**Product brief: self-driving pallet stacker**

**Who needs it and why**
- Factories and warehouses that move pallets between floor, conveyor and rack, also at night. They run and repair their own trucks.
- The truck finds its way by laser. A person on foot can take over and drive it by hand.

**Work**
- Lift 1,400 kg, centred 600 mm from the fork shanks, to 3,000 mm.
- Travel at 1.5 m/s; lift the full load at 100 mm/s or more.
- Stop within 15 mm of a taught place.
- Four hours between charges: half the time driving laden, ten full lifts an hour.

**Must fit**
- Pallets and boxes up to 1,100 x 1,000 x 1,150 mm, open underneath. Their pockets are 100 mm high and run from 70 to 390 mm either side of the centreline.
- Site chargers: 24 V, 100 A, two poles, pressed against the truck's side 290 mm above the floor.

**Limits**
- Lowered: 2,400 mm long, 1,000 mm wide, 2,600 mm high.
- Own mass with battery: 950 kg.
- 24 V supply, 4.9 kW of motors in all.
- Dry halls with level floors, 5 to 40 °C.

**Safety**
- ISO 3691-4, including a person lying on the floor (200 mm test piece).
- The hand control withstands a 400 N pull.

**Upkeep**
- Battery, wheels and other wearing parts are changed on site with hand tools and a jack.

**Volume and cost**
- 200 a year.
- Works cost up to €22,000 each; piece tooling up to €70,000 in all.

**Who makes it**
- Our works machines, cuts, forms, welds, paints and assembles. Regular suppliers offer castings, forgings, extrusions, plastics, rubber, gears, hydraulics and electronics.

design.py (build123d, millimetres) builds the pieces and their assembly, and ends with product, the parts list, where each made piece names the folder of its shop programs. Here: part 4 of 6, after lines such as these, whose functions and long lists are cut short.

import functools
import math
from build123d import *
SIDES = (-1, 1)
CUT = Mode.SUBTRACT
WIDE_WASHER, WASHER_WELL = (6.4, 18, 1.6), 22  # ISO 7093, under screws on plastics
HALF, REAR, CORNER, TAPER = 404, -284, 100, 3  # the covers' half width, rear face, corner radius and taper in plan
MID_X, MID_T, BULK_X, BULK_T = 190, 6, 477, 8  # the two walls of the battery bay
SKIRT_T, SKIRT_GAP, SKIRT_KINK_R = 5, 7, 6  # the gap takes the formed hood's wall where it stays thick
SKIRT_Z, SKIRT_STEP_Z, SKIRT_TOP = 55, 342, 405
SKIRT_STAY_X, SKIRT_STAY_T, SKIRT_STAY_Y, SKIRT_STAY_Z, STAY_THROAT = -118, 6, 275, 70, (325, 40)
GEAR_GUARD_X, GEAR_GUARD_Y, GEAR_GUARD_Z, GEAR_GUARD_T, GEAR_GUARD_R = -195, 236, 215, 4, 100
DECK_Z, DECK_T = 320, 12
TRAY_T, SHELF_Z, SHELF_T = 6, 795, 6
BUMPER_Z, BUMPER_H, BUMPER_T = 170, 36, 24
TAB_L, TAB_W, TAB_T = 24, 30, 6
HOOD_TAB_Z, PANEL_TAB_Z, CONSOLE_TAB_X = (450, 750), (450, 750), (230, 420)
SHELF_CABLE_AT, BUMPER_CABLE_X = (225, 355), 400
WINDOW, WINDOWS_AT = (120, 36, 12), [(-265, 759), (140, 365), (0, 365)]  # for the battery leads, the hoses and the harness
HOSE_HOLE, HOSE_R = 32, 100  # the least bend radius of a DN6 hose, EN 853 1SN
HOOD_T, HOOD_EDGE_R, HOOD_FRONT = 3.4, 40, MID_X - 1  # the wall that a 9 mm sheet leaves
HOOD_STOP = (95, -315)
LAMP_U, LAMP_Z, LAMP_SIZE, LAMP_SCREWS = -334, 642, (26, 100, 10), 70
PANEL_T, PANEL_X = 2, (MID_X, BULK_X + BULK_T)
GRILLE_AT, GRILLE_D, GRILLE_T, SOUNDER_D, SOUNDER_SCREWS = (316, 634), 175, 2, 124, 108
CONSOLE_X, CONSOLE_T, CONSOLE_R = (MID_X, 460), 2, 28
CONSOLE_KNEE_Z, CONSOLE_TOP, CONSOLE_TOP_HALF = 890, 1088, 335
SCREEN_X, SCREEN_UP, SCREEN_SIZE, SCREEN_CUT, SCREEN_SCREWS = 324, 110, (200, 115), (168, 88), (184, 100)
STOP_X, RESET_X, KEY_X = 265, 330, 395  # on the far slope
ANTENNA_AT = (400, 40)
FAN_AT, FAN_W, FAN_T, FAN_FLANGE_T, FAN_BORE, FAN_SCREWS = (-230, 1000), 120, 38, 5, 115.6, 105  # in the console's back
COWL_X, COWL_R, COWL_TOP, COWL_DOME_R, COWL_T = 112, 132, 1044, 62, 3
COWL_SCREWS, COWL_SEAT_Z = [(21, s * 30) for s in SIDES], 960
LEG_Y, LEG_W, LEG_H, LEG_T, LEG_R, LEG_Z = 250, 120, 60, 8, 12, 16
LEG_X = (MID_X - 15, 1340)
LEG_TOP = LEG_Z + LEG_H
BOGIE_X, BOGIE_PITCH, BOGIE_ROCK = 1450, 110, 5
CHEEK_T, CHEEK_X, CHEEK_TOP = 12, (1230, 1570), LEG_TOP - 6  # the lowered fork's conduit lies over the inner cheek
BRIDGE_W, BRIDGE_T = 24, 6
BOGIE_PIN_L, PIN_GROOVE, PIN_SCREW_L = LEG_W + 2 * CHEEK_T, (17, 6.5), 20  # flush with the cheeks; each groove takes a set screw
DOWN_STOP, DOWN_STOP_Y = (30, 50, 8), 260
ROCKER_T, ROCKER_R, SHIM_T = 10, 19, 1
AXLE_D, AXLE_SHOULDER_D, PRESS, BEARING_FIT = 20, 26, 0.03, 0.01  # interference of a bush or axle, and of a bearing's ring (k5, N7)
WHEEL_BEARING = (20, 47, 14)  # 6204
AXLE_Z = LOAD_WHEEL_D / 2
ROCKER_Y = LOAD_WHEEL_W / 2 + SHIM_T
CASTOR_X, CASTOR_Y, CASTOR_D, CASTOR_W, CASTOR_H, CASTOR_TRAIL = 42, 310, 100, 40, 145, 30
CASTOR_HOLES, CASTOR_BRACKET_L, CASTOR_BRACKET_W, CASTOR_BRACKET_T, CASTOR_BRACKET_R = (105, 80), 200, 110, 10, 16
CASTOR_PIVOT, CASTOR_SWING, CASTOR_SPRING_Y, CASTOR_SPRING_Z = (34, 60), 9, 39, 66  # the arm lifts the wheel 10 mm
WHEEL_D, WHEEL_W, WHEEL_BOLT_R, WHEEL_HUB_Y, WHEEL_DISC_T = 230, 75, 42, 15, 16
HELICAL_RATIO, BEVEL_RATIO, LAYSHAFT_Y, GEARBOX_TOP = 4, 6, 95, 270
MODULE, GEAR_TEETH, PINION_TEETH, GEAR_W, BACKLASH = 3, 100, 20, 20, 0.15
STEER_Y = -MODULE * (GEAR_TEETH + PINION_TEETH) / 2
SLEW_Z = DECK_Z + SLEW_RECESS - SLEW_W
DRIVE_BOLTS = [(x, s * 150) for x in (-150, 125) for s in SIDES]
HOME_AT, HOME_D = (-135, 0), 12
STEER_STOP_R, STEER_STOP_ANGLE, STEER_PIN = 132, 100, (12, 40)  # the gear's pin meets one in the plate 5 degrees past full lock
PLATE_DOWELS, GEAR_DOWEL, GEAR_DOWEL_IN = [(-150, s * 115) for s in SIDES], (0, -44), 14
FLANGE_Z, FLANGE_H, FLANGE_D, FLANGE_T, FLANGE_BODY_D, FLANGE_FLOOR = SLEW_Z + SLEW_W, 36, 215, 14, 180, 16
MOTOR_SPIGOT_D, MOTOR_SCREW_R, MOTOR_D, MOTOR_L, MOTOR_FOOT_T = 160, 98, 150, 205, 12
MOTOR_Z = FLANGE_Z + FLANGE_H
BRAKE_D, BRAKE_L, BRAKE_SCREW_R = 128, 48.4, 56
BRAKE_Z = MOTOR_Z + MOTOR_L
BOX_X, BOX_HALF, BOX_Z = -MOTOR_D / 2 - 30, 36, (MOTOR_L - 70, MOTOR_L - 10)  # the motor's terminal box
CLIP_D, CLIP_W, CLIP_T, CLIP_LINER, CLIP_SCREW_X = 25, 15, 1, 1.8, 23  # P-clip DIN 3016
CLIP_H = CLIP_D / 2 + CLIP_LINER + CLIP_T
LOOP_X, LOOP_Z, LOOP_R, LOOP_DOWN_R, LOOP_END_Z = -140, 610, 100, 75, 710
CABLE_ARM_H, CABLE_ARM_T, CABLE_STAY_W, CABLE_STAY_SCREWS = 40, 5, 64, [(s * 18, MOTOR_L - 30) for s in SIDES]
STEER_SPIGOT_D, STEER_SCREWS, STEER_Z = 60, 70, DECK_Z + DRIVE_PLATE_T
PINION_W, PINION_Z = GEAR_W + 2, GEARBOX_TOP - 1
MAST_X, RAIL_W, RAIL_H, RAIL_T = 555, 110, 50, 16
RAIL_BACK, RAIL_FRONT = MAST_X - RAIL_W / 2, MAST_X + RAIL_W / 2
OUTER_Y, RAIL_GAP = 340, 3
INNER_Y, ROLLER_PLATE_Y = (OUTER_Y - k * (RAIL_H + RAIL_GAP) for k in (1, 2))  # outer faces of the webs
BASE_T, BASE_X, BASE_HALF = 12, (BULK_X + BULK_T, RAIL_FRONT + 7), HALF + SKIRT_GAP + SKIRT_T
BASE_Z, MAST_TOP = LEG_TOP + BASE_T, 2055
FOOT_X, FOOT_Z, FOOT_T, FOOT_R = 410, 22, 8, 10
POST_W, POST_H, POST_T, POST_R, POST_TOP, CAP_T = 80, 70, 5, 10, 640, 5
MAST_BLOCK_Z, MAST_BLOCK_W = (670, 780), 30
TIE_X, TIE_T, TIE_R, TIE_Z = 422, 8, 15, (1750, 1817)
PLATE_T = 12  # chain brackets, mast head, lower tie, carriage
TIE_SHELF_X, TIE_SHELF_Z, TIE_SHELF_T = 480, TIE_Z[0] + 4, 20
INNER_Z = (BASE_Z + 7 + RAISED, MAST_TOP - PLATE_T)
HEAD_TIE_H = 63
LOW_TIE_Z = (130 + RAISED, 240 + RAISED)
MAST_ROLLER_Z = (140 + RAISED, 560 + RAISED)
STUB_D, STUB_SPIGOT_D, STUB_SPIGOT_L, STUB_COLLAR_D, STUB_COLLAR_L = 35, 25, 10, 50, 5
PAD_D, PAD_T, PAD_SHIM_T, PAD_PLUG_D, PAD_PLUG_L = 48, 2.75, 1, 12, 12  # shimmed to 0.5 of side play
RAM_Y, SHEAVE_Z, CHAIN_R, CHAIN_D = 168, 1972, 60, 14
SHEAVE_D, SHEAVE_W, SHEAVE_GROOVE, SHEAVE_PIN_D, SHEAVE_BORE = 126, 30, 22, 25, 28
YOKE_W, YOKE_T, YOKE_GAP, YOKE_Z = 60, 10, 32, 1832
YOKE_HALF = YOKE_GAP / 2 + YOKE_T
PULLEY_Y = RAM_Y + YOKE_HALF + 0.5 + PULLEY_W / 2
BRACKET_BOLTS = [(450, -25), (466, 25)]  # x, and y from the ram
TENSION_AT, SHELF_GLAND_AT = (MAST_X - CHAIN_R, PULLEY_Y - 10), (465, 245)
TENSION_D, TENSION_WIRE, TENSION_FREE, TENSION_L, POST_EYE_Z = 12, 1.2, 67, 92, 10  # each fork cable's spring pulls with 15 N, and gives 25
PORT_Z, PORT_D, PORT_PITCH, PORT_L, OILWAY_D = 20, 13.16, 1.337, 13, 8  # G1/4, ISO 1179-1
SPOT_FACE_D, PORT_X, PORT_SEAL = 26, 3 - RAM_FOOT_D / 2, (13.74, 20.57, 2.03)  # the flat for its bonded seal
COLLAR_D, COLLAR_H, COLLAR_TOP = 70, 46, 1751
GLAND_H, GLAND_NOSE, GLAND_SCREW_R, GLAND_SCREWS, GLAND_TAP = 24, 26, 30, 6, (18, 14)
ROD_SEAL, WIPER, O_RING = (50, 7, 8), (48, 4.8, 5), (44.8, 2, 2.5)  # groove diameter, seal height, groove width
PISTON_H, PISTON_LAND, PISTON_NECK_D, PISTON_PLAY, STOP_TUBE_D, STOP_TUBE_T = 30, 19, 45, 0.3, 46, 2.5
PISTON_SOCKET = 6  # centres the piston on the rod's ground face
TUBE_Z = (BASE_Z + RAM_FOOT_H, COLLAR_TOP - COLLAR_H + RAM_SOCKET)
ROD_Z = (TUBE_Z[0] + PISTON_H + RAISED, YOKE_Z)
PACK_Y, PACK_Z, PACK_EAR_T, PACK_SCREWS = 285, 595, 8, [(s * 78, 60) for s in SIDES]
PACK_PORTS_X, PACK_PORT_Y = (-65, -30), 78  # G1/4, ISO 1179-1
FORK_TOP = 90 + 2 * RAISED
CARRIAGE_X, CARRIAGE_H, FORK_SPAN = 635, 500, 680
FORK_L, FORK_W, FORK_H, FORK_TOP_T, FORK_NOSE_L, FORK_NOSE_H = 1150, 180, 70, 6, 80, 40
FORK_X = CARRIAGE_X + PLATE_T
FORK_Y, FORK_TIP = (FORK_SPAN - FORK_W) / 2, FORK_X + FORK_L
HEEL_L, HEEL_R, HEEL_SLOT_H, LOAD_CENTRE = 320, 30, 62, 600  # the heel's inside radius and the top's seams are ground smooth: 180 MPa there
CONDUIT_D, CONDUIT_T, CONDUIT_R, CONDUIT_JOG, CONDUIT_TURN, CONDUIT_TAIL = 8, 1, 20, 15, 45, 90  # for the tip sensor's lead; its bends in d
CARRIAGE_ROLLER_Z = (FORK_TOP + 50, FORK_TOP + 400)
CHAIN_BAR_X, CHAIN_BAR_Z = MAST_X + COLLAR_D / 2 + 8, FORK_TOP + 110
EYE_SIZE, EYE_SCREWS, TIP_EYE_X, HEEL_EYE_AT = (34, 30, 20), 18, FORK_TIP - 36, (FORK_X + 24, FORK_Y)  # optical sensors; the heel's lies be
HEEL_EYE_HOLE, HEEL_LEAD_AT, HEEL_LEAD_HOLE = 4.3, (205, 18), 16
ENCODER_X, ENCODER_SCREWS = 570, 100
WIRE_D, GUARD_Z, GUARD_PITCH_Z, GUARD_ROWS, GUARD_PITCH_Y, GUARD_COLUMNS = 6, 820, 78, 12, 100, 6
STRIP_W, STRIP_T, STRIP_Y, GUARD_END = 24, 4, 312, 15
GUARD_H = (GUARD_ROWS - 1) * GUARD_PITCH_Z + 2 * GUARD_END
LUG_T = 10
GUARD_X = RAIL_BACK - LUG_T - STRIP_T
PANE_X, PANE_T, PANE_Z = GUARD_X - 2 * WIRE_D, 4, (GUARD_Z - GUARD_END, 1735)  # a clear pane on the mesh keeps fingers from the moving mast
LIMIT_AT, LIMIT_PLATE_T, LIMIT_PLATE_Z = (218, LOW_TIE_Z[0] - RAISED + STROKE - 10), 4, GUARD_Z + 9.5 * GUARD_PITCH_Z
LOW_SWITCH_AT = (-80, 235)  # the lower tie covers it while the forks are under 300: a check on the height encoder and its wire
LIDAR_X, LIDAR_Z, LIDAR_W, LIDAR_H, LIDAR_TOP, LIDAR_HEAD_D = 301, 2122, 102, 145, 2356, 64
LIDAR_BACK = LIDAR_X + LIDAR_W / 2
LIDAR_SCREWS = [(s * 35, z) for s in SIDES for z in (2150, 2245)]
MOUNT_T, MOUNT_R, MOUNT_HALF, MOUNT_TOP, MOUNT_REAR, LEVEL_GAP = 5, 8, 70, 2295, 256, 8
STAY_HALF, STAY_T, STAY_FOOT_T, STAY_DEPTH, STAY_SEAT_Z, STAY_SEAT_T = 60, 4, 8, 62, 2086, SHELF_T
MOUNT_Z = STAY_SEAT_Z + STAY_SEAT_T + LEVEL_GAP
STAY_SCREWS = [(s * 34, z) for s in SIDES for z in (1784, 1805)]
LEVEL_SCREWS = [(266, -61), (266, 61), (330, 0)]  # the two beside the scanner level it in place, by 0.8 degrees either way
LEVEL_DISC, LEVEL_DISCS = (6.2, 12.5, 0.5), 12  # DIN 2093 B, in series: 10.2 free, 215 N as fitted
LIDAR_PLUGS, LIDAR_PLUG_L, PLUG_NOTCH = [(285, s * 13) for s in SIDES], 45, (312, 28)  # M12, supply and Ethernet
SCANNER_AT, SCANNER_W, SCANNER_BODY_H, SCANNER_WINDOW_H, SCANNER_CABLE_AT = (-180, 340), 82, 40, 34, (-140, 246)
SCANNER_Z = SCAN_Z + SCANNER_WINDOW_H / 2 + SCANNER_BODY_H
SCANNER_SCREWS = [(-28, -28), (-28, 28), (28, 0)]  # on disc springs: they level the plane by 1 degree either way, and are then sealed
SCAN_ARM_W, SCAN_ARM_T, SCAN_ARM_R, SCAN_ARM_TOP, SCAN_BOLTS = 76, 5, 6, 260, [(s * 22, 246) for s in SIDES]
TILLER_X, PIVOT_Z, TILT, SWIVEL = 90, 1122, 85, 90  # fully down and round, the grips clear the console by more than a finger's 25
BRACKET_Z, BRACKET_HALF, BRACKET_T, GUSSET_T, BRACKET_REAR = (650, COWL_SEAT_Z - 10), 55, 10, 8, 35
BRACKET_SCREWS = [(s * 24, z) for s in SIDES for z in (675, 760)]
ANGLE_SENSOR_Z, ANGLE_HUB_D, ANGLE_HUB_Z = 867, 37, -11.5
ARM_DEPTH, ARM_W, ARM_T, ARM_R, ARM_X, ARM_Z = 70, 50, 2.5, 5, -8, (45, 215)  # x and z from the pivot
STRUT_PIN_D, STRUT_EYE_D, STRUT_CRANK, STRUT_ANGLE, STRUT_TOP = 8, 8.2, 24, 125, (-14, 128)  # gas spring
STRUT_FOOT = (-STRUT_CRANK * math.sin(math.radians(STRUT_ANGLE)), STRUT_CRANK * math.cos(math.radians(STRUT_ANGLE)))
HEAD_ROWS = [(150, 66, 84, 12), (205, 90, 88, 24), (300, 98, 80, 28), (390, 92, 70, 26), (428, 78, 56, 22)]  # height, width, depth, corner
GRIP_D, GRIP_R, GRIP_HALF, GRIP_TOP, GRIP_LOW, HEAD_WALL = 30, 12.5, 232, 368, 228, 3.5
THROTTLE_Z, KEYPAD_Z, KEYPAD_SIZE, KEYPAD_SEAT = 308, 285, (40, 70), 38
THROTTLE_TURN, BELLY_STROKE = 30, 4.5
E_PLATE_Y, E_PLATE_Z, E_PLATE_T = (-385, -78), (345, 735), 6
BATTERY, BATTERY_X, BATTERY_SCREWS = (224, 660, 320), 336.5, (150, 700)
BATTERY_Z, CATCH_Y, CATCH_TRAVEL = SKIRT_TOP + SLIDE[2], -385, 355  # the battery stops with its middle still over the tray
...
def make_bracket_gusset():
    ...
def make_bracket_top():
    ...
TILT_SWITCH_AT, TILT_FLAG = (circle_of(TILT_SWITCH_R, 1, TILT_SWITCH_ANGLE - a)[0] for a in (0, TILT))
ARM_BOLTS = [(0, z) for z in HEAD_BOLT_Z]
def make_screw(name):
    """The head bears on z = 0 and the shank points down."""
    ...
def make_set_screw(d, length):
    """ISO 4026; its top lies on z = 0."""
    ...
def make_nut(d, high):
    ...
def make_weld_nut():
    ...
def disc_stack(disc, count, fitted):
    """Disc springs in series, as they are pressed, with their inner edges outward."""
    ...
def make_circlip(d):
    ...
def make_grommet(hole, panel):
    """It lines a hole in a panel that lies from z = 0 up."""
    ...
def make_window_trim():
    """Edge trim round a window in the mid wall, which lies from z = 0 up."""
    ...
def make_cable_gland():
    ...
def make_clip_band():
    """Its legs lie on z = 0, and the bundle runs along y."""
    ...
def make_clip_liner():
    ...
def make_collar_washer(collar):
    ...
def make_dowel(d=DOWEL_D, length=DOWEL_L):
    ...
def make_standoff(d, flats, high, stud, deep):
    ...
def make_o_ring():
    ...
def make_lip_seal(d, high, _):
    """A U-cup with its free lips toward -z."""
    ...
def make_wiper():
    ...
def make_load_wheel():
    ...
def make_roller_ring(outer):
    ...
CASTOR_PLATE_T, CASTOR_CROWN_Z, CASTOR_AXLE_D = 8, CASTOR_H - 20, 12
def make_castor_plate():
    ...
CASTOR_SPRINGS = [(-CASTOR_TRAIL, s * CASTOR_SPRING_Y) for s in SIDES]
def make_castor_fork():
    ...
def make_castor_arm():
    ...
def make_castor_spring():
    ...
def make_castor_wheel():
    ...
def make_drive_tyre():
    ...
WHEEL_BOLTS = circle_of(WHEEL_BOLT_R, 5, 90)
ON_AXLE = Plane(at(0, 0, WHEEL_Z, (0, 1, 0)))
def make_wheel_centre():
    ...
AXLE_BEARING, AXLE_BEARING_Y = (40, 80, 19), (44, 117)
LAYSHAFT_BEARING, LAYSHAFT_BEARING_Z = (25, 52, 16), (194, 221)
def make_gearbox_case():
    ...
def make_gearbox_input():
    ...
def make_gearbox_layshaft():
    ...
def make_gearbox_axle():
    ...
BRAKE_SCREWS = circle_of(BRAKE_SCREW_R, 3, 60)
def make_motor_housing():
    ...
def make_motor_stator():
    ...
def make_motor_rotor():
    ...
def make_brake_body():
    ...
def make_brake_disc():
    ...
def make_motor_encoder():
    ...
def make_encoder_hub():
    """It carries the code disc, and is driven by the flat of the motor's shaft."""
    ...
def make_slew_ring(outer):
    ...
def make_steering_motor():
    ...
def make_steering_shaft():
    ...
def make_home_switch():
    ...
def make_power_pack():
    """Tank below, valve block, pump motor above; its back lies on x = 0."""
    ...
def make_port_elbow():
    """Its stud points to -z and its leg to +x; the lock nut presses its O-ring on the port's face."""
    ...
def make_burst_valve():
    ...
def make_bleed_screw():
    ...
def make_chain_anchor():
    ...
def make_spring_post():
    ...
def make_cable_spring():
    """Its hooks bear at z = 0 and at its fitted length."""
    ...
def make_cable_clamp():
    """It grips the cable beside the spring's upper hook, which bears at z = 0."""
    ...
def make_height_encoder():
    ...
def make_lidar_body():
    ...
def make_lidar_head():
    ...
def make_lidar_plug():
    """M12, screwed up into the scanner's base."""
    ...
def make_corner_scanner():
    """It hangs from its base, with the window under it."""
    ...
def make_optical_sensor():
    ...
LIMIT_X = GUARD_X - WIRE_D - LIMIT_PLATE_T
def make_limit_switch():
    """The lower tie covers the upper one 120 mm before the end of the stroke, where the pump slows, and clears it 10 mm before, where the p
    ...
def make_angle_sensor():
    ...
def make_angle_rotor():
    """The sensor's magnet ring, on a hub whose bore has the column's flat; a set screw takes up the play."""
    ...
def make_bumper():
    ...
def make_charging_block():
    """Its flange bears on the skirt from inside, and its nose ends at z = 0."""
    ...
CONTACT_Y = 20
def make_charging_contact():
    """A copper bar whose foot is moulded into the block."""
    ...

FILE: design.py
def make_screen_case():
    with BuildPart() as case:
        with BuildSketch():
            RectangleRounded(*SCREEN_SIZE, 6)
        extrude(amount=9)
        with BuildSketch():
            RectangleRounded(SCREEN_CUT[0] - 1, SCREEN_CUT[1] - 1, 3)
        extrude(amount=-32)
        block(-SCREEN_GLASS[0] / 2, SCREEN_GLASS[0] / 2, -SCREEN_GLASS[1] / 2, SCREEN_GLASS[1] / 2, 6, 9, CUT)
        rounds(4, 0, 7.5, grid(*SCREEN_SCREWS), CUT)
    return case.part


SCREEN_GLASS, BUTTON_D = (158, 86), 22


def make_button_body(collar, high):
    """What stands in a 22 mm panel hole."""
    return turned([(0, -44), (BUTTON_D / 2 - 1, -44), (BUTTON_D / 2 - 1, -15), (BUTTON_D / 2, -14), (BUTTON_D / 2, 0), (collar / 2, 0), (collar / 2, high - 2), (collar / 2 - 2, high), (0, high)])


STOP_COLLAR, STOP_COLLAR_H, STOP_HEAD, STOP_HEAD_H, STOP_RISE, STOP_BARREL = 29.5, 11, 40, 19, 39, 13
STOP_PANEL, STOP_NUT, STOP_NUT_H, STOP_DEEP, STOP_BLOCK = 2, 29, 6, 47, (10, 38)


def make_stop_body():
    with BuildPart() as body:
        rounds(STOP_COLLAR, 0, STOP_COLLAR_H)
        fillet(body.edges().group_by(Axis.Z)[-1], 1.2)
        rounds(BUTTON_D, -STOP_BARREL, 0)
        rounds(0.82 * BUTTON_D + 0.3, STOP_COLLAR_H - 6, STOP_COLLAR_H, mode=CUT)  # the head's stem slides here
    return body.part


def make_stop_head():
    arrow = 0.19 * STOP_HEAD
    with BuildPart() as head:
        rounds(STOP_HEAD, STOP_RISE - STOP_HEAD_H, STOP_RISE)
        fillet(head.edges().group_by(Axis.Z)[-1], STOP_HEAD_H / 2)
        fillet(head.edges().group_by(Axis.Z)[0], 1.5)
        rounds(0.82 * BUTTON_D, STOP_COLLAR_H - 0.8, STOP_RISE - 2.8)
        with BuildSketch(Plane.XY.offset(STOP_RISE)):  # arrows that show the way to turn
            for a, spot in zip((0, 120, 240), circle_of(arrow, 3)):
                SlotArc(CenterArc((0, 0), arrow, a, 60), 0.035 * STOP_HEAD)
                with Locations(Pos(*spot) * Rot(0, 0, a + 30)):
                    RegularPolygon(0.07 * STOP_HEAD, 3)
        extrude(amount=-0.7, mode=CUT)
    return head.part


def make_stop_nut():
    span = -STOP_PANEL - STOP_NUT_H, -STOP_PANEL
    with BuildPart() as nut:
        rounds(STOP_NUT, *span)
        rounds(0.1 * STOP_NUT, *span, circle_of(STOP_NUT / 2, 12), CUT)
        rounds(BUTTON_D, *span, mode=CUT)
    return nut.part


def make_stop_contacts():
    (wide, long), half = STOP_BLOCK, STOP_COLLAR / 2
    terminals = grid(wide, long - 10)
    with BuildPart() as contacts:
        block(-half, half, -half, half, -STOP_BARREL - 6, -STOP_BARREL)
        fillet(contacts.edges().filter_by(Axis.Z), 2)
        for s in SIDES:
            block(s * 0.15, s * (wide - 0.15), -long / 2, long / 2, -STOP_DEEP, -STOP_BARREL - 6)
        for x, y in grid(wide, long):  # the wires go in at the blocks' ends
            block(x - 2.25, x + 2.25, y - 6, y + 6, 5.75 - STOP_DEEP, 10.25 - STOP_DEEP, CUT)
        rounds(6.5, -STOP_DEEP, 3 - STOP_DEEP, terminals, CUT)
        rounds(5.5, 1 - STOP_DEEP, 3.4 - STOP_DEEP, terminals)
        for x, y in terminals:
            block(x - 2.75, x + 2.75, y - 0.5, y + 0.5, 0.2 - STOP_DEEP, 1.8 - STOP_DEEP, CUT)
    return contacts.part

def make_key_switch():
    with BuildPart() as switch:
        add(make_button_body(29.5, 14))
        block(-10, 10, -1.5, 1.5, 14, 38)
    return switch.part


def make_reset_button():
    with BuildPart() as button:
        add(make_button_body(29.5, 11))
        rounds(22.7, 2, 11, mode=CUT)
    return button.part


def make_reset_cap():
    return turned([(0, 2), (4, 2), (4, 6), (11.25, 6), (11.25, 11), (0, 11)])


LAMP_STUDS = [(0, s * LAMP_SCREWS / 2) for s in SIDES]


def make_lamp():
    with BuildPart() as lamp:
        with BuildSketch():
            SlotOverall(LAMP_SIZE[1], LAMP_SIZE[0], rotation=90)
        extrude(amount=LAMP_SIZE[2])
        fillet(lamp.edges().group_by(Axis.Z)[-1], 4)
        rounds(4, -12, 0, LAMP_STUDS)
    return lamp.part


def make_sounder():
    with BuildPart() as sounder:
        with BuildSketch():
            RectangleRounded(SOUNDER_SCREWS + 18, SOUNDER_SCREWS + 18, 9)
            holes(4, grid(SOUNDER_SCREWS, SOUNDER_SCREWS))
        extrude(amount=8)
        revolve(section((0, 8), (SOUNDER_D / 2 - 2, 8), (32, 28), (34, 28), (34, 46), (0, 46)), Axis.Z)
        revolve(section((0, 0), (SOUNDER_D / 2 - 8, 0), (16, 22), (0, 16)), Axis.Z, mode=CUT)
    return sounder.part


def make_throttle():
    with BuildPart() as throttle:
        block(-34, 34, -20, 20, -18, 18)
        block(-53, 53, -7, 7, -7, 7)
        block(-44.9, 44.9, -10, 10, -9, 9)
        rounds(8.1, -53, 53, mode=CUT, on=Plane.YZ)
        with BuildSketch(Plane.YZ):  # its ends stop the shaft's pin
            SlotArc(CenterArc((0, 0), 9, 90 - THROTTLE_TURN, 2 * THROTTLE_TURN), 4.02)
        extrude(amount=8, mode=CUT)
        rounds(26, -3.1, 0.1, mode=CUT, on=Plane.YZ)
    return throttle.part


def make_throttle_wings():
    with BuildPart() as wings:
        rounds(8, -54, 54, on=Plane.YZ)
        rounds(25, -3, 0, on=Plane.YZ)  # magnet
        rounds(4, 0, 7, [(0, 9)], on=Plane.YZ)
        for s in SIDES:
            with BuildSketch(Plane.YZ.offset(s * 53.5)):  # butterfly
                Ellipse(15, 30)
            extrude(amount=s * 24)
    return wings.part


def make_belly_switch():
    with BuildPart() as switch:
        block(-23, 23, -15, 15, 0, 1)
        block(-20, 20, -12, 12, -HEAD_WALL - 0.6, 0)
        block(-24, 24, -15, 15, -HEAD_WALL - 14, -HEAD_WALL - 0.6)
        block(-14.05, 14.05, -7.05, 7.05, -8, 1, CUT)
        block(-17.2, 17.2, -10.2, 10.2, -10 - BELLY_STROKE, -8, CUT)
    return switch.part


def make_belly_cap():
    _, width, depth, corner = HEAD_ROWS[-1]
    with BuildPart() as cap:
        with BuildSketch(Plane.XY.offset(1 + BELLY_STROKE)):
            RectangleRounded(width, depth, corner)
        extrude(amount=21 - BELLY_STROKE)
        fillet(cap.edges().group_by(Axis.Z)[-1], 14)
        block(-14, 14, -7, 7, -8, 1 + BELLY_STROKE)
        block(-17, 17, -10, 10, -10, -8)
    return cap.part


def make_keypad():
    with BuildPart() as keypad:
        with BuildSketch():
            RectangleRounded(*KEYPAD_SIZE, 4.5)
        extrude(amount=2)
        rounds(14, 2, 4, [(s * 9, y) for s in SIDES for y in (-22, 0, 22)])
    return keypad.part


STRUT_FREE, STRUT_STROKE, STRUT_ROD_D, STRUT_TUBE_D, STRUT_TUBE_L, STRUT_END, STRUT_EYE_T = 145, 40, 6, 15, 70, 16, 6
STRUT_SLEEVES = (13, 19)  # keep the eyes in the middle of their pins


def strut_eye(way):
    block(-5, 5, -STRUT_EYE_T / 2, STRUT_EYE_T / 2, 0, way * (STRUT_END - 3))
    rounds(11, way * (STRUT_END - 3), way * STRUT_END)
    rounds(14, -STRUT_EYE_T / 2, STRUT_EYE_T / 2, on=Plane.XZ)
    rounds(STRUT_PIN_D + 0.1, -STRUT_EYE_T, STRUT_EYE_T, mode=CUT, on=Plane.XZ)


def make_strut_tube():
    with BuildPart() as tube:
        rounds(STRUT_TUBE_D, -STRUT_END - STRUT_TUBE_L, -STRUT_END)
        strut_eye(-1)
        rounds(STRUT_ROD_D + 0.2, -STRUT_END - STRUT_TUBE_L, -STRUT_END - 6, mode=CUT)
    return tube.part


def make_strut_rod():
    with BuildPart() as rod:
        rounds(STRUT_ROD_D, STRUT_END, STRUT_FREE - STRUT_END - STRUT_STROKE - 8)
        strut_eye(1)
    return rod.part


def make_load():
    """A pallet box, open below for the forks and legs, with a lead-in."""
    (length, width, high), roof = LOAD, FORK_TOP - LOAD_Z
    pocket = outline([(0, 0), (length, 0), (length, roof), (HEEL_R, roof), (0, roof + HEEL_R / 2)])
    with BuildPart() as load:
        block(0, length, -width / 2, width / 2, 0, high)
        for s in SIDES:
            extrude(side_on(s * POCKET_Y[0], s * POCKET_Y[1]) * pocket, POCKET_Y[1] - POCKET_Y[0], mode=CUT)
    return load.part


# Places

UP, DOWN, AHEAD, BEHIND, FAR, NEAR = (0, 0, 1), (0, 0, -1), (1, 0, 0), (-1, 0, 0), (0, 1, 0), (0, -1, 0)
FLIP = Rot(180, 0, 0)
RAMS = [at(MAST_X, s * RAM_Y) for s in SIDES]
STUBS = [at(MAST_X, s * y, z, (0, s, 0)) for y, heights in ((INNER_Y, MAST_ROLLER_Z), (ROLLER_PLATE_Y, CARRIAGE_ROLLER_Z)) for s in SIDES for z in heights]
SHEAVES = [at(MAST_X, s * RAM_Y, SHEAVE_Z, (0, s, 0)) for s in SIDES]
SHEAVE_PINS = [p * Pos(0, 0, -YOKE_HALF - 0.5) for p in SHEAVES]
CHAIN_SEATS = [(MAST_X - CHAIN_R, TIE_SHELF_Z), (MAST_X + CHAIN_R, CHAIN_BAR_Z + PLATE_T)]
ANCHORS = [at(x, s * RAM_Y, z) for x, z in CHAIN_SEATS for s in SIDES]
CABLE_GLANDS = [at(x, s * y, z) for x, y, z in ((*SHELF_GLAND_AT, TIE_SHELF_Z + TIE_SHELF_T), (MAST_X + CHAIN_R, PULLEY_Y, CHAIN_BAR_Z + PLATE_T)) for s in SIDES]
TENSIONERS = [at(TENSION_AT[0], s * TENSION_AT[1], TIE_SHELF_Z, UP, (s, 0, 0)) for s in SIDES]
PORTS = [p * at(PORT_X, 0, BASE_Z + PORT_Z, BEHIND) for p in RAMS]
ELBOWS = [at(MID_X + x, PACK_Y - PACK_PORT_Y, PACK_Z, NEAR, DOWN) for x in PACK_PORTS_X]
COLLARS = [at(MAST_X, s * RAM_Y, COLLAR_TOP - COLLAR_H, UP, (s, 0, 0)) for s in SIDES]
BOGIES = [at(BOGIE_X, s * LEG_Y, AXLE_Z, (0, s, 0)) for s in SIDES]
LOAD_WHEELS = [p * Pos(k * BOGIE_PITCH / 2, 0, 0) for p in BOGIES for k in SIDES]
WHEEL_BEARINGS = [p * turn * Pos(0, 0, WHEEL_AXLE_STEP) for p in LOAD_WHEELS for turn in (Pos(), FLIP)]
CASTORS = [at(CASTOR_X, s * CASTOR_Y) for s in SIDES]
SCANNER_SIDES = [at(y=s * SCANNER_AT[1]) for s in SIDES]
SCANNERS = [p * Pos(SCANNER_AT[0], 0, SCANNER_Z) for p in SCANNER_SIDES]
CLIPS = [at(LOOP_X, 0, LOOP_Z - CLIP_H, UP, FAR), at(0, CLIP_H, LOOP_END_Z, NEAR)]
PLUG = at(*MAIN_PLUG_AT) * Pos(0, 0, BATTERY_Z + BATTERY[2])
FILTER = at(CONSOLE_X[0], *FAN_AT, BEHIND)
FAN = FILTER * Pos(0, 0, -CONSOLE_T - FAN_T)
FORKS = [at(FORK_X, s * FORK_Y, FORK_TOP) for s in SIDES]
EYES = [at(TIP_EYE_X, s * FORK_Y, FORK_TOP - FORK_TOP_T, DOWN) for s in SIDES] + [at(*HEEL_EYE_AT, FORK_TOP)]
PIVOT, HEAD = at(TILLER_X, 0, PIVOT_Z), end_on(TILLER_X + ARM_X, 0, PIVOT_Z)
HEAD_BOLTS = [HEAD * Pos(*p) for p in ARM_BOLTS]
THROTTLE, BELLY = HEAD * Pos(0, THROTTLE_Z, 0), HEAD * Pos(0, HEAD_ROWS[-1][0], 0) * Rot(-90, 0, 0)
TILT_SWITCH = PIVOT * at(TILT_SWITCH_AT[0], ARM_W / 2 - 0.5, TILT_SWITCH_AT[1], FAR)
TILLER_PINS = [PIVOT * at(x, -PINS["pivot"][1] / 2, z, FAR) for x, z in ((0, 0), STRUT_FOOT, STRUT_TOP)]
STRUT_WAY = Vector(STRUT_TOP[0] - STRUT_FOOT[0], 0, STRUT_TOP[1] - STRUT_FOOT[1]).normalized()
STRUT = PIVOT * at(STRUT_FOOT[0], 0, STRUT_FOOT[1], tuple(STRUT_WAY), (STRUT_WAY.Z, 0, -STRUT_WAY.X))
E_FACE = MID_X - E_PLATE_T
BUTTONS = [crown(*HOOD_STOP), slope(1, STOP_X), slope(1, KEY_X), at(*ANTENNA_AT, CONSOLE_TOP), slope(1, RESET_X)]
HOOD_SEATS = [flank(s, HOOD_TAB_U, z) for s in SIDES for z in HOOD_TAB_Z]
COWL_SEATS = [at(x, y, COWL_SEAT_Z + COWL_T) for x, y in COWL_SCREWS]
PANE_SEATS = [at(PANE_X - PANE_T, y, z, BEHIND) for y, z in GUARD_SCREWS]
LAMPS = [flank(s, LAMP_U, LAMP_Z) for s in SIDES]
GRILLE = at(GRILLE_AT[0], -HALF, GRILLE_AT[1], NEAR)
STAY_WAY = Vector(STAY_FRONT[1][0] - STAY_FRONT[0][0], 0, STAY_FRONT[1][1] - STAY_FRONT[0][1])
STAY_WEB = Location(Plane(Vector(STAY_FRONT[0][0], 0, STAY_FRONT[0][1]) + STAY_WAY / 2, FAR, (STAY_WAY.Z, 0, -STAY_WAY.X))) * Pos(0, 0, -STAY_T - 5)
WIRE_SET = 0.04  # the wires sink into each other where they are resistance welded
PLACES, SCREWS = {}, {}


def on_plate(y, z, out=0):
    return at(E_FACE - out, y, z, BEHIND, NEAR)


def spots(place, points, z=0):
    return [place * Pos(x, y, z) for x, y in points]


def copies(name, shape, places):
    PLACES[name] = places
    return [place * shape for place in places]


def screws(name, size, places):
    SCREWS[name] = size
    return copies(name, make_screw(size), places)


if __name__ == "__main__":
    assembly = Compound(children=[
        *copies("Bulkhead", make_bulkhead(), [end_on(BULK_X)]),  # Bulkhead
        *copies("Mid wall", make_mid_wall(), [end_on(MID_X)]),  # Mid wall
        *copies("Weld nut", make_weld_nut(), [end_on(BAY[0], *p) for p in WALL_NUTS]),  # Weld nut
        *copies("Skirt", make_skirt(), [at()]),  # Skirt
        *copies("Deck", make_deck(), [at(z=DECK_Z - DECK_T)]),  # Deck
        *copies("Gear guard", make_gear_guard(), [at(z=GEAR_GUARD_Z)]),  # Gear guard
        *copies("Castor bracket", make_castor_bracket(), [p * Pos(0, 0, CASTOR_H) for p in CASTORS]),  # Castor bracket
        *copies("Skirt stay", make_skirt_stay(), [at(SKIRT_STAY_X + SKIRT_STAY_T * (s < 0), 0, 0, (s, 0, 0), (0, s, 0)) for s in SIDES]),  # Skirt stay
        *copies("Battery tray", make_battery_tray(), [at(sum(BAY) / 2, 0, SKIRT_TOP - TRAY_T)]),  # Battery tray
        *copies("Shelf", make_shelf(), [at(z=SHELF_Z - SHELF_T)]),  # Shelf
        *copies("Cover tab", make_cover_tab(), [flank(s, HOOD_TAB_U, z, -HOOD_T - TAB_T) for s in SIDES for z in HOOD_TAB_Z] + [at(x, s * (HALF - PANEL_T - TAB_T), z, (0, s, 0)) for s in SIDES for x, z in PANEL_SCREWS] + [at(x, s * (HALF - CONSOLE_T - TAB_T), CONSOLE_SCREW_Z, (0, s, 0), UP) for s in SIDES for x in CONSOLE_TAB_X]),  # Cover tab
        *copies("Leg", make_leg(), [end_on(LEG_X[0], s * LEG_Y, LEG_Z + LEG_H / 2) for s in SIDES]),  # Leg
        *copies("Leg cheek", make_leg_cheek(), [side_on(s * LEG_Y + k * LEG_W / 2, s * LEG_Y + k * (LEG_W / 2 + CHEEK_T), BOGIE_X, AXLE_Z) for s in SIDES for k in SIDES]),  # Leg cheek
        *copies("Leg bridge", make_leg_bridge(), [at(BOGIE_X, s * LEG_Y, CHEEK_TOP - BRIDGE_T) for s in SIDES]),  # Leg bridge
        *copies("Down stop", make_down_stop(), [at(CARRIAGE_X + PLATE_T / 2, s * DOWN_STOP_Y, LEG_TOP) for s in SIDES]),  # Down stop
        *copies("Mast base", make_mast_base(), [at(z=LEG_TOP)]),  # Mast base
        *copies("Foot guard", make_foot_guard(), [at(BASE_X[1] + FOOT_T, s * (BASE_HALF + FOOT_T), (BASE_Z + FOOT_Z) / 2, (0, 0, -s)) for s in SIDES]),  # Foot guard
        *copies("Post", make_post(), [at(BASE_X[0] + POST_W / 2, s * (OUTER_Y + POST_H / 2), BASE_Z) for s in SIDES]),  # Post
        *copies("Post cap", make_post_cap(), [at(BASE_X[0] + POST_W / 2, s * (OUTER_Y + POST_H / 2), POST_TOP) for s in SIDES]),  # Post cap
        *copies("Mast block", make_mast_block(), [at(BASE_X[0], s * (OUTER_Y - RAIL_H / 2) - MAST_BLOCK_W / 2, MAST_BLOCK_Z[0]) for s in SIDES]),  # Mast block
        *copies("Outer rail", make_outer_rail(), [at(MAST_X, s * OUTER_Y, BASE_Z, UP, (-s, 0, 0)) for s in SIDES]),  # Outer rail
        *copies("Outer tie", make_outer_tie(), [at(TIE_X, 0, TIE_Z[0])]),  # Outer tie
        *copies("Tie shelf", make_tie_shelf(), [at(z=TIE_SHELF_Z)]),  # Tie shelf
        *copies("Guard lug", make_guard_lug(), [end_on(RAIL_BACK - LUG_T, *p) for p in GUARD_SCREWS]),  # Guard lug
        *copies("Shelf grommet", make_grommet(24, SHELF_T), [at(SHELF_CABLE_AT[0], s * SHELF_CABLE_AT[1], SHELF_Z - SHELF_T) for s in SIDES]),  # Shelf grommet
        *copies("Deck grommet", make_grommet(26, DECK_T), [at(SCANNER_CABLE_AT[0], s * SCANNER_CABLE_AT[1], DECK_Z - DECK_T) for s in SIDES]),  # Deck grommet
        *copies("Hose grommet", make_grommet(HOSE_HOLE, BULK_T), [end_on(BULK_X, *p) for p in HOSE_HOLES]),  # Hose grommet
        *copies("Window trim", make_window_trim(), [end_on(MID_X, *p) for p in WINDOWS_AT]),  # Window trim
        *copies("Bumper", make_bumper(), [at(z=BUMPER_Z)]),  # Bumper
        *screws("Bumper screw", "ISO4762 M6x12", [p * FLIP for p in BUMPER_SCREWS]),  # Bumper screw
        *copies("Charging block", make_charging_block(), [CHARGE_PLACE]),  # Charging block
        *copies("Plus contact", make_charging_contact(), [CHARGE_PLACE * Pos(0, -CONTACT_Y)]),  # Plus contact
        *copies("Minus contact", make_charging_contact(), [CHARGE_PLACE * Pos(0, CONTACT_Y)]),  # Minus contact
        *screws("Charging block screw", "ISO4762 M5x16", [p * FLIP for p in spots(CHARGE_PLACE, grid(*CHARGE_SCREWS), -SKIRT_T - CHARGE_SIZE[2])]),  # Charging block screw
        *copies("Castor plate", make_castor_plate(), CASTORS),  # Castor plate
        *copies("Castor fork", make_castor_fork(), CASTORS),  # Castor fork
        *copies("Castor arm", make_castor_arm(), CASTORS),  # Castor arm
        *copies("Castor spring", make_castor_spring(), [q for p in CASTORS for q in spots(p, CASTOR_SPRINGS, CASTOR_SPRING_Z)]),  # Castor spring
        *copies("Castor wheel", make_castor_wheel(), [p * at(-CASTOR_TRAIL, 0, CASTOR_D / 2, FAR) for p in CASTORS]),  # Castor wheel
        *screws("Castor screw", "ISO4762 M10x20", [q * FLIP for p in CASTORS for q in spots(p, grid(*CASTOR_HOLES), CASTOR_H - CASTOR_PLATE_T)]),  # Castor screw
        *copies("Scanner bracket", make_scanner_bracket(), SCANNER_SIDES),  # Scanner bracket
        *copies("Corner scanner", make_corner_scanner(), SCANNERS),  # Corner scanner
        *screws("Scanner screw", "ISO4762 M6x20", [q for p in SCANNERS for q in spots(p, SCANNER_SCREWS, LEVEL_GAP + SCAN_ARM_T)]),  # Scanner screw
        *screws("Scanner bracket screw", "ISO4762 M6x12", [p * at(SKIRT_STAY_X - SCAN_ARM_T, y, z, BEHIND) for p in SCANNER_SIDES for y, z in SCAN_BOLTS]),  # Scanner bracket screw

        *copies("Rocker", make_rocker(), [side_on(s * LEG_Y + k * s * ROCKER_Y, s * LEG_Y + k * s * (ROCKER_Y + ROCKER_T), BOGIE_X, AXLE_Z) for s in SIDES for k in (1, -1)]),  # Rocker
        *copies("Rocker bush", wrapped_bush(AXLE_D, ROCKER_BUSH_D, ROCKER_T), [p * turn * Pos(0, 0, ROCKER_Y) for p in BOGIES for turn in (Pos(), FLIP)]),  # Rocker bush
        *copies("Wheel axle", make_wheel_axle(), LOAD_WHEELS),  # Wheel axle
        *copies("Load wheel", make_load_wheel(), LOAD_WHEELS),  # Load wheel
        *copies("Wheel bearing inner", ring(WHEEL_BEARING[0], 28.6, WHEEL_BEARING[2]), WHEEL_BEARINGS),  # Wheel bearing inner
        *copies("Wheel bearing outer", ring(28.9, *WHEEL_BEARING[1:]), WHEEL_BEARINGS),  # Wheel bearing outer
        *copies("Wheel shim", ring(AXLE_D + 0.1, 28, SHIM_T), [p * Pos(0, 0, WHEEL_BEARING[2]) for p in WHEEL_BEARINGS]),  # Wheel shim
        *copies("Bogie pin", make_bogie_pin(), BOGIES),  # Bogie pin
        *copies("Bogie set screw", make_set_screw(6, PIN_SCREW_L), [at(BOGIE_X, s * LEG_Y + k * PIN_SCREW_Y, AXLE_Z + PIN_GROOVE[0] / 2 + PIN_SCREW_L) for s in SIDES for k in SIDES]),  # Bogie set screw

        *copies("Drive plate", make_drive_plate(), [at(z=DECK_Z)]),  # Drive plate
        *screws("Drive plate bolt", "ISO4017 M12x25", spots(at(z=STEER_Z), DRIVE_BOLTS)),  # Drive plate bolt
        *copies("Locating dowel", make_dowel(), spots(at(z=DECK_Z - DECK_T), PLATE_DOWELS) + [at(*GEAR_DOWEL, GEARBOX_TOP - GEAR_DOWEL_IN)]),  # Locating dowel
        *copies("Steering stop", make_dowel(*STEER_PIN), spots(at(z=STEER_Z - STEER_PIN[1]), STEER_STOPS) + [at(STEER_STOP_R, 0, GEARBOX_TOP)]),  # Steering stop
        *copies("Slewing outer ring", make_slew_ring(True), [at(z=SLEW_Z)]),  # Slewing outer ring
        *copies("Slewing inner ring", make_slew_ring(False), [at(z=SLEW_Z)]),  # Slewing inner ring
        *screws("Outer ring screw", "ISO4762 M8x30", [p * FLIP for p in spots(at(z=SLEW_Z + 8.6), OUTER_SCREWS)]),  # Outer ring screw
        *screws("Inner ring screw", "ISO4762 M8x80", spots(at(z=FLANGE_Z + FLANGE_FLOOR), INNER_SCREWS)),  # Inner ring screw
        *copies("Steering gear", make_steering_gear(), [at(z=GEARBOX_TOP)]),  # Steering gear
        *copies("Motor flange", make_motor_flange(), [at(z=FLANGE_Z)]),  # Motor flange
        *copies("Gearbox case", make_gearbox_case(), [at()]),  # Gearbox case
        *copies("Gearbox input", make_gearbox_input(), [at()]),  # Gearbox input
        *copies("Gearbox layshaft", make_gearbox_layshaft(), [at(0, LAYSHAFT_Y)]),  # Gearbox layshaft
        *copies("Gearbox axle", make_gearbox_axle(), [Location(ON_AXLE)]),  # Gearbox axle
        *copies("Axle bearing", ring(AXLE_BEARING[0] + 0.06, *AXLE_BEARING[1:]), [Location(ON_AXLE) * Pos(0, 0, y) for y in AXLE_BEARING_Y]),  # Axle bearing
        *copies("Layshaft bearing", ring(LAYSHAFT_BEARING[0] + 0.06, *LAYSHAFT_BEARING[1:]), [at(0, LAYSHAFT_Y, z) for z in LAYSHAFT_BEARING_Z]),  # Layshaft bearing
        *copies("Wheel centre", make_wheel_centre(), [Location(ON_AXLE)]),  # Wheel centre
        *copies("Drive tyre", make_drive_tyre(), [Location(ON_AXLE)]),  # Drive tyre
        *screws("Wheel bolt", "ISO4017 M12x30", [p * FLIP for p in spots(Location(ON_AXLE), WHEEL_BOLTS, WHEEL_HUB_Y - WHEEL_DISC_T)]),  # Wheel bolt
        *copies("Motor housing", make_motor_housing(), [at(z=MOTOR_Z)]),  # Motor housing
        *copies("Motor stator", make_motor_stator(), [at(z=MOTOR_Z)]),  # Motor stator
        *copies("Motor rotor", make_motor_rotor(), [at(z=MOTOR_Z)]),  # Motor rotor
        *screws("Motor screw", "ISO4762 M8x25", spots(at(z=MOTOR_Z + MOTOR_FOOT_T), MOTOR_SCREWS)),  # Motor screw
        *copies("Brake body", make_brake_body(), [at(z=BRAKE_Z)]),  # Brake body
        *copies("Brake disc", make_brake_disc(), [at(z=BRAKE_Z)]),  # Brake disc
        *screws("Brake screw", "ISO4762 M6x60", spots(at(z=BRAKE_Z + BRAKE_L), BRAKE_SCREWS)),  # Brake screw
        *copies("Motor encoder", make_motor_encoder(), [at(z=BRAKE_Z + BRAKE_L)]),  # Motor encoder
        *copies("Encoder hub", make_encoder_hub(), [at(z=BRAKE_Z + BRAKE_L)]),  # Encoder hub
        *screws("Encoder screw", "ISO4762 M4x10", [at(0, s * 36, BRAKE_Z + BRAKE_L + 3) for s in SIDES]),  # Encoder screw
        *copies("Steering motor", make_steering_motor(), [at(0, STEER_Y, STEER_Z)]),  # Steering motor
        *copies("Steering shaft", make_steering_shaft(), [at(0, STEER_Y, STEER_Z) * Rot(0, 0, 180 / PINION_TEETH)]),  # Steering shaft
        *copies("Steering pinion", make_steering_pinion(), [at(0, STEER_Y, PINION_Z) * Rot(0, 0, 180 / PINION_TEETH)]),  # Steering pinion
        *copies("Pinion washer", ring(6.4, 30, 3), [at(0, STEER_Y, PINION_Z, DOWN)]),  # Pinion washer
        *screws("Pinion screw", "ISO4762 M6x16", [at(0, STEER_Y, PINION_Z - 3, DOWN)]),  # Pinion screw
        *screws("Steering motor screw", "ISO4762 M6x20", spots(at(z=STEER_Z + 10), STEER_HOLES)),  # Steering motor screw
        *copies("Home switch", make_home_switch(), [at(*HOME_AT, STEER_Z)]),  # Home switch
        *copies("Cable stay", make_cable_stay(), [at()]),  # Cable stay
        *screws("Cable stay screw", "ISO4762 M6x12", [at(BOX_X - CABLE_ARM_T, y, MOTOR_Z + z, BEHIND) for y, z in CABLE_STAY_SCREWS]),  # Cable stay screw
        *copies("Cable arm", make_cable_arm(), [side_on(CLIP_H, CLIP_H + CABLE_ARM_T, 0, LOOP_END_Z)]),  # Cable arm
        *copies("Clip band", make_clip_band(), CLIPS),  # Clip band
        *copies("Clip liner", make_clip_liner(), CLIPS),  # Clip liner
        *screws("Clip screw", "ISO4762 M6x8", [p * Pos(CLIP_SCREW_X, 0, 2 * CLIP_T) for p in CLIPS]),  # Clip screw

        *copies("Ram foot", make_ram_foot(), [p * Pos(0, 0, BASE_Z) for p in RAMS]),  # Ram foot
        *copies("Ram tube", make_ram_tube(), [p * Pos(0, 0, TUBE_Z[0]) for p in RAMS]),  # Ram tube
        *copies("Ram collar", make_ram_collar(), COLLARS),  # Ram collar
        *copies("Bleed screw", make_bleed_screw(), [p * BLEED for p in COLLARS]),  # Bleed screw
        *copies("Ram gland", make_ram_gland(), [p * Pos(0, 0, COLLAR_TOP) for p in RAMS]),  # Ram gland

        *copies("Rod seal", make_lip_seal(*ROD_SEAL), [p * Pos(0, 0, COLLAR_TOP + ROD_SEAL_Z + ROD_SEAL[2] - ROD_SEAL[1]) for p in RAMS]),  # Rod seal
        *copies("Wiper", make_wiper(), [p * Pos(0, 0, COLLAR_TOP + WIPER_Z) for p in RAMS]),  # Wiper
        *copies("Gland O-ring", make_o_ring(), [p * Pos(0, 0, COLLAR_TOP + O_RING_Z + O_RING[2] / 2) for p in RAMS]),  # Gland O-ring
        *screws("Gland screw", "ISO4762 M5x35", [q for p in RAMS for q in spots(p, circle_of(GLAND_SCREW_R, GLAND_SCREWS), COLLAR_TOP + GLAND_H)]),  # Gland screw
        *copies("Port seal", ring(*PORT_SEAL), PORTS),  # Port seal
        *copies("Burst valve", make_burst_valve(), [p * Pos(0, 0, PORT_SEAL[2]) for p in PORTS]),  # Burst valve
        *copies("Ram rod", make_ram_rod(), [p * Pos(0, 0, ROD_Z[0]) for p in RAMS]),  # Ram rod
        *copies("Ram piston", make_ram_piston(), [p * Pos(0, 0, ROD_Z[0] - PISTON_H) for p in RAMS]),  # Ram piston
        *copies("Stop tube", make_stop_tube(), [p * Pos(0, 0, ROD_Z[0] + PISTON_SOCKET) for p in RAMS]),  # Stop tube
        *screws("Piston screw", "ISO4762 M12x40", [p * Pos(0, 0, ROD_Z[0] - PISTON_H + PISTON_POCKET[1]) * FLIP for p in RAMS]),  # Piston screw
        *screws("Rod screw", "ISO4762 M12x35", [p * Pos(0, 0, YOKE_Z + PLATE_T) for p in RAMS]),  # Rod screw
        *copies("Power pack", make_power_pack(), [at(MID_X, PACK_Y, PACK_Z)]),  # Power pack
        *screws("Power pack bolt", "ISO4017 M10x25", [at(MID_X - PACK_EAR_T, PACK_Y + y, PACK_Z + z, BEHIND) for y, z in PACK_SCREWS]),  # Power pack bolt
        *copies("Port elbow", make_port_elbow(), ELBOWS),  # Port elbow

        *copies("Inner rail", make_inner_rail(), [at(MAST_X, s * INNER_Y, INNER_Z[0], UP, (-s, 0, 0)) for s in SIDES]),  # Inner rail
        *copies("Mast head", make_mast_head(), [at(z=INNER_Z[1])]),  # Mast head
        *copies("Head tie", make_head_tie(), [at(TIE_X, 0, INNER_Z[1] - HEAD_TIE_H)]),  # Head tie
        *copies("Lower tie", make_lower_tie(), [end_on(RAIL_BACK, 0, sum(LOW_TIE_Z) / 2)]),  # Lower tie
        *copies("Yoke cheek", make_yoke_cheek(), [side_on(s * RAM_Y + k * YOKE_GAP / 2, s * RAM_Y + k * YOKE_HALF, MAST_X, SHEAVE_Z) for s in SIDES for k in SIDES]),  # Yoke cheek
        *copies("Yoke foot", make_yoke_foot(), [p * Pos(0, 0, YOKE_Z) for p in RAMS]),  # Yoke foot
        *copies("Roller stub", make_roller_stub(), STUBS),  # Roller stub
        *copies("Roller inner ring", make_roller_ring(False), [p * Pos(0, 0, STUB_COLLAR_L) for p in STUBS]),  # Roller inner ring
        *copies("Guide roller", make_roller_ring(True), [p * Pos(0, 0, STUB_COLLAR_L) for p in STUBS]),  # Guide roller
        *copies("Pad shim", ring(PAD_PLUG_D + 0.5, PAD_D, PAD_SHIM_T), [p * Pos(0, 0, STUB_L) for p in STUBS]),  # Pad shim
        *copies("Side pad", make_side_pad(), [p * Pos(0, 0, STUB_L + PAD_SHIM_T) for p in STUBS]),  # Side pad
        *copies("Sheave", make_sheave(), SHEAVES),  # Sheave
        *copies("Sheave bush", wrapped_bush(SHEAVE_PIN_D, SHEAVE_BORE, SHEAVE_W), [p * Pos(0, 0, -SHEAVE_W / 2) for p in SHEAVES]),  # Sheave bush
        *copies("Cable pulley", make_cable_pulley(), [p * Pos(0, 0, PULLEY_Y - RAM_Y) for p in SHEAVES]),  # Cable pulley
        *copies("Sheave pin", make_sheave_pin(), SHEAVE_PINS),  # Sheave pin
        *copies("Sheave circlip", make_circlip(SHEAVE_PIN_D), [p * Pos(0, 0, PINS["sheave"][1] + 0.05) for p in SHEAVE_PINS]),  # Sheave circlip
        *copies("Chain bracket", make_chain_bracket(), [at(MAST_X, s * RAM_Y, TIE_SHELF_Z - PLATE_T * (s > 0), (0, 0, s)) for s in SIDES]),  # Chain bracket
        *screws("Chain bracket bolt", "ISO4017 M12x35", [at(x, s * (RAM_Y + y), TIE_SHELF_Z + TIE_SHELF_T) for s in SIDES for x, y in BRACKET_BOLTS]),  # Chain bracket bolt
        *copies("Chain anchor", make_chain_anchor(), ANCHORS),  # Chain anchor
        *copies("Anchor lock nut", make_nut(16, 8), [p * Rot(0, 0, 30) for p in ANCHORS]),  # Anchor lock nut
        *copies("Anchor nut", make_nut(16, 14.8), [p * Pos(0, 0, -PLATE_T) * FLIP * Rot(0, 0, 30) for p in ANCHORS]),  # Anchor nut
        *copies("Cable gland", make_cable_gland(), CABLE_GLANDS),  # Cable gland
        *copies("Spring post", make_spring_post(), TENSIONERS),  # Spring post
        *copies("Cable spring", make_cable_spring(), [p * Pos(0, 0, POST_EYE_Z) for p in TENSIONERS]),  # Cable spring
        *copies("Cable clamp", make_cable_clamp(), [p * Pos(0, 0, POST_EYE_Z + TENSION_L) for p in TENSIONERS]),  # Cable clamp
        *copies("Height encoder", make_height_encoder(), [at(ENCODER_X, 0, BASE_Z)]),  # Height encoder
        *screws("Height encoder screw", "ISO4762 M6x12", [at(ENCODER_X, s * ENCODER_SCREWS / 2, BASE_Z + 4) for s in SIDES]),  # Height encoder screw

        *copies("Carriage plate", make_carriage_plate(), [end_on(CARRIAGE_X, 0, FORK_TOP)]),  # Carriage plate
        *copies("Roller plate", make_roller_plate(), [side_on(s * ROLLER_PLATE_Y, s * (ROLLER_PLATE_Y - PLATE_T), MAST_X, FORK_TOP) for s in SIDES]),  # Roller plate
        *copies("Chain bar", make_chain_bar(), [at(z=CHAIN_BAR_Z)]),  # Chain bar
        *copies("Wire eye", make_spring_post(), [at(MAST_X + CHAIN_R, 0, CHAIN_BAR_Z, DOWN)]),  # Wire eye
        *copies("Fork side", make_fork_side(), [p * side_on(k * FORK_W / 2, k * (FORK_W / 2 - PLATE_T)) for p in FORKS for k in SIDES]),  # Fork side
        *copies("Heel plate", make_heel_plate(), [p * side_on(k * (FORK_W / 2 - PLATE_T), k * (FORK_W / 2 - 2 * PLATE_T)) for p in FORKS for k in SIDES]),  # Heel plate
        *copies("Fork top", make_fork_top(), FORKS),  # Fork top
        *copies("Fork nose", make_fork_nose(), FORKS),  # Fork nose
        *copies("Fork conduit", make_fork_conduit(), [p * at(0, 0, -FORK_TOP_T - CONDUIT_D / 2, (0, 0, s)) for s, p in zip(SIDES, FORKS)]),  # Fork conduit
        *copies("Optical sensor", make_optical_sensor(), EYES),  # Optical sensor
        *screws("Tip sensor screw", "ISO10642 M4x16", [q * FLIP for p in EYES[:2] for q in spots(p, eye_screws(0, 0), -FORK_TOP_T)]),  # Tip sensor screw
        *screws("Heel sensor screw", "ISO7380 M4x16", [q * FLIP for q in spots(EYES[2], eye_screws(0, 0), -FORK_TOP_T)]),  # Heel sensor screw
        *copies("Heel grommet", make_grommet(HEEL_LEAD_HOLE, PLATE_T), [end_on(CARRIAGE_X, HEEL_LEAD_AT[0], FORK_TOP + HEEL_LEAD_AT[1])]),  # Heel grommet
        *copies("Load", make_load(), [at(LOAD_X, 0, LOAD_Z)]),  # Load

        *copies("Guard strip", make_guard_strip(), [end_on(GUARD_X, s * STRIP_Y, GUARD_Z - GUARD_END + GUARD_H / 2) for s in SIDES]),  # Guard strip
        *copies("Cross wire", make_cross_wire(), [at(GUARD_X - WIRE_D / 2, -CROSS_WIRE_L / 2, GUARD_Z + k * GUARD_PITCH_Z, FAR) for k in range(GUARD_ROWS)]),  # Cross wire
        *copies("Upright wire", make_upright_wire(), [at(GUARD_X - 1.5 * WIRE_D + WIRE_SET, (k - (GUARD_COLUMNS - 1) / 2) * GUARD_PITCH_Y, GUARD_Z - GUARD_END) for k in range(GUARD_COLUMNS)]),  # Upright wire
        *copies("Limit plate", make_limit_plate(), [end_on(LIMIT_X, LIMIT_AT[0], LIMIT_PLATE_Z)]),  # Limit plate
        *copies("Limit switch", make_limit_switch(), [at(LIMIT_X, *LIMIT_AT, BEHIND), at(BULK_X, *LOW_SWITCH_AT, BEHIND)]),  # Limit switch
        *copies("Pane standoff", make_standoff(6, 13, GUARD_X - PANE_X, 12, 9), [at(GUARD_X, y, z, BEHIND) for y, z in GUARD_SCREWS]),  # Pane standoff
        *copies("Guard pane", make_guard_pane(), [end_on(PANE_X - PANE_T)]),  # Guard pane
        *copies("Pane washer", make_collar_washer(PANE_T), PANE_SEATS),  # Pane washer
        *screws("Guard screw", "ISO7380 M6x12", [p * Pos(0, 0, WIDE_WASHER[2]) for p in PANE_SEATS]),  # Guard screw

        *copies("Stay foot", make_stay_foot(), [end_on(TIE_X - STAY_FOOT_T, 0, sum(TIE_Z) / 2)]),  # Stay foot
        *copies("Stay side", make_stay_side(), [side_on(s * STAY_HALF, s * (STAY_HALF - STAY_T)) for s in SIDES]),  # Stay side
        *copies("Stay web", make_stay_web(), [STAY_WEB]),  # Stay web
        *copies("Stay seat", make_stay_seat(), [at(z=STAY_SEAT_Z)]),  # Stay seat
        *screws("Stay screw", "ISO4762 M8x16", [at(TIE_X - STAY_FOOT_T, y, z, BEHIND) for y, z in STAY_SCREWS]),  # Stay screw
        *copies("Levelling spring", disc_stack(LEVEL_DISC, LEVEL_DISCS, LEVEL_GAP), spots(at(z=MOUNT_Z - LEVEL_GAP), LEVEL_SCREWS) + [q for p in SCANNERS for q in spots(p, SCANNER_SCREWS)]),  # Levelling spring
        *copies("Lidar mount", make_lidar_mount(), [at()]),  # Lidar mount
        *screws("Levelling screw", "ISO4762 M6x20", spots(at(z=MOUNT_Z + MOUNT_T), LEVEL_SCREWS)),  # Levelling screw
        *copies("Lidar body", make_lidar_body(), [at(LIDAR_X, 0, LIDAR_Z)]),  # Lidar body
        *copies("Lidar head", make_lidar_head(), [at(LIDAR_X, 0, LIDAR_Z)]),  # Lidar head
        *screws("Lidar screw", "ISO7380 M5x12", [end_on(LIDAR_BACK + MOUNT_T, y, z) for y, z in LIDAR_SCREWS]),  # Lidar screw
        *copies("Lidar plug", make_lidar_plug(), spots(at(z=LIDAR_Z), LIDAR_PLUGS)),  # Lidar plug

        *copies("Bracket back", make_bracket_back(), [end_on(BRACKET_FACE)]),  # Bracket back
        *copies("Bracket gusset", make_bracket_gusset(), [side_on(s * BRACKET_HALF, s * (BRACKET_HALF - GUSSET_T)) for s in SIDES]),  # Bracket gusset
        *copies("Bracket top", make_bracket_top(), [at(TILLER_X, 0, BRACKET_Z[1])]),  # Bracket top
        *screws("Bracket bolt", "ISO4017 M10x25", [at(BRACKET_FACE, y, z, BEHIND) for y, z in BRACKET_SCREWS]),  # Bracket bolt
        *copies("Angle sensor", make_angle_sensor(), [at(TILLER_X, 0, ANGLE_SENSOR_Z)]),  # Angle sensor
        *copies("Angle rotor", make_angle_rotor(), [at(TILLER_X, 0, ANGLE_SENSOR_Z)]),  # Angle rotor
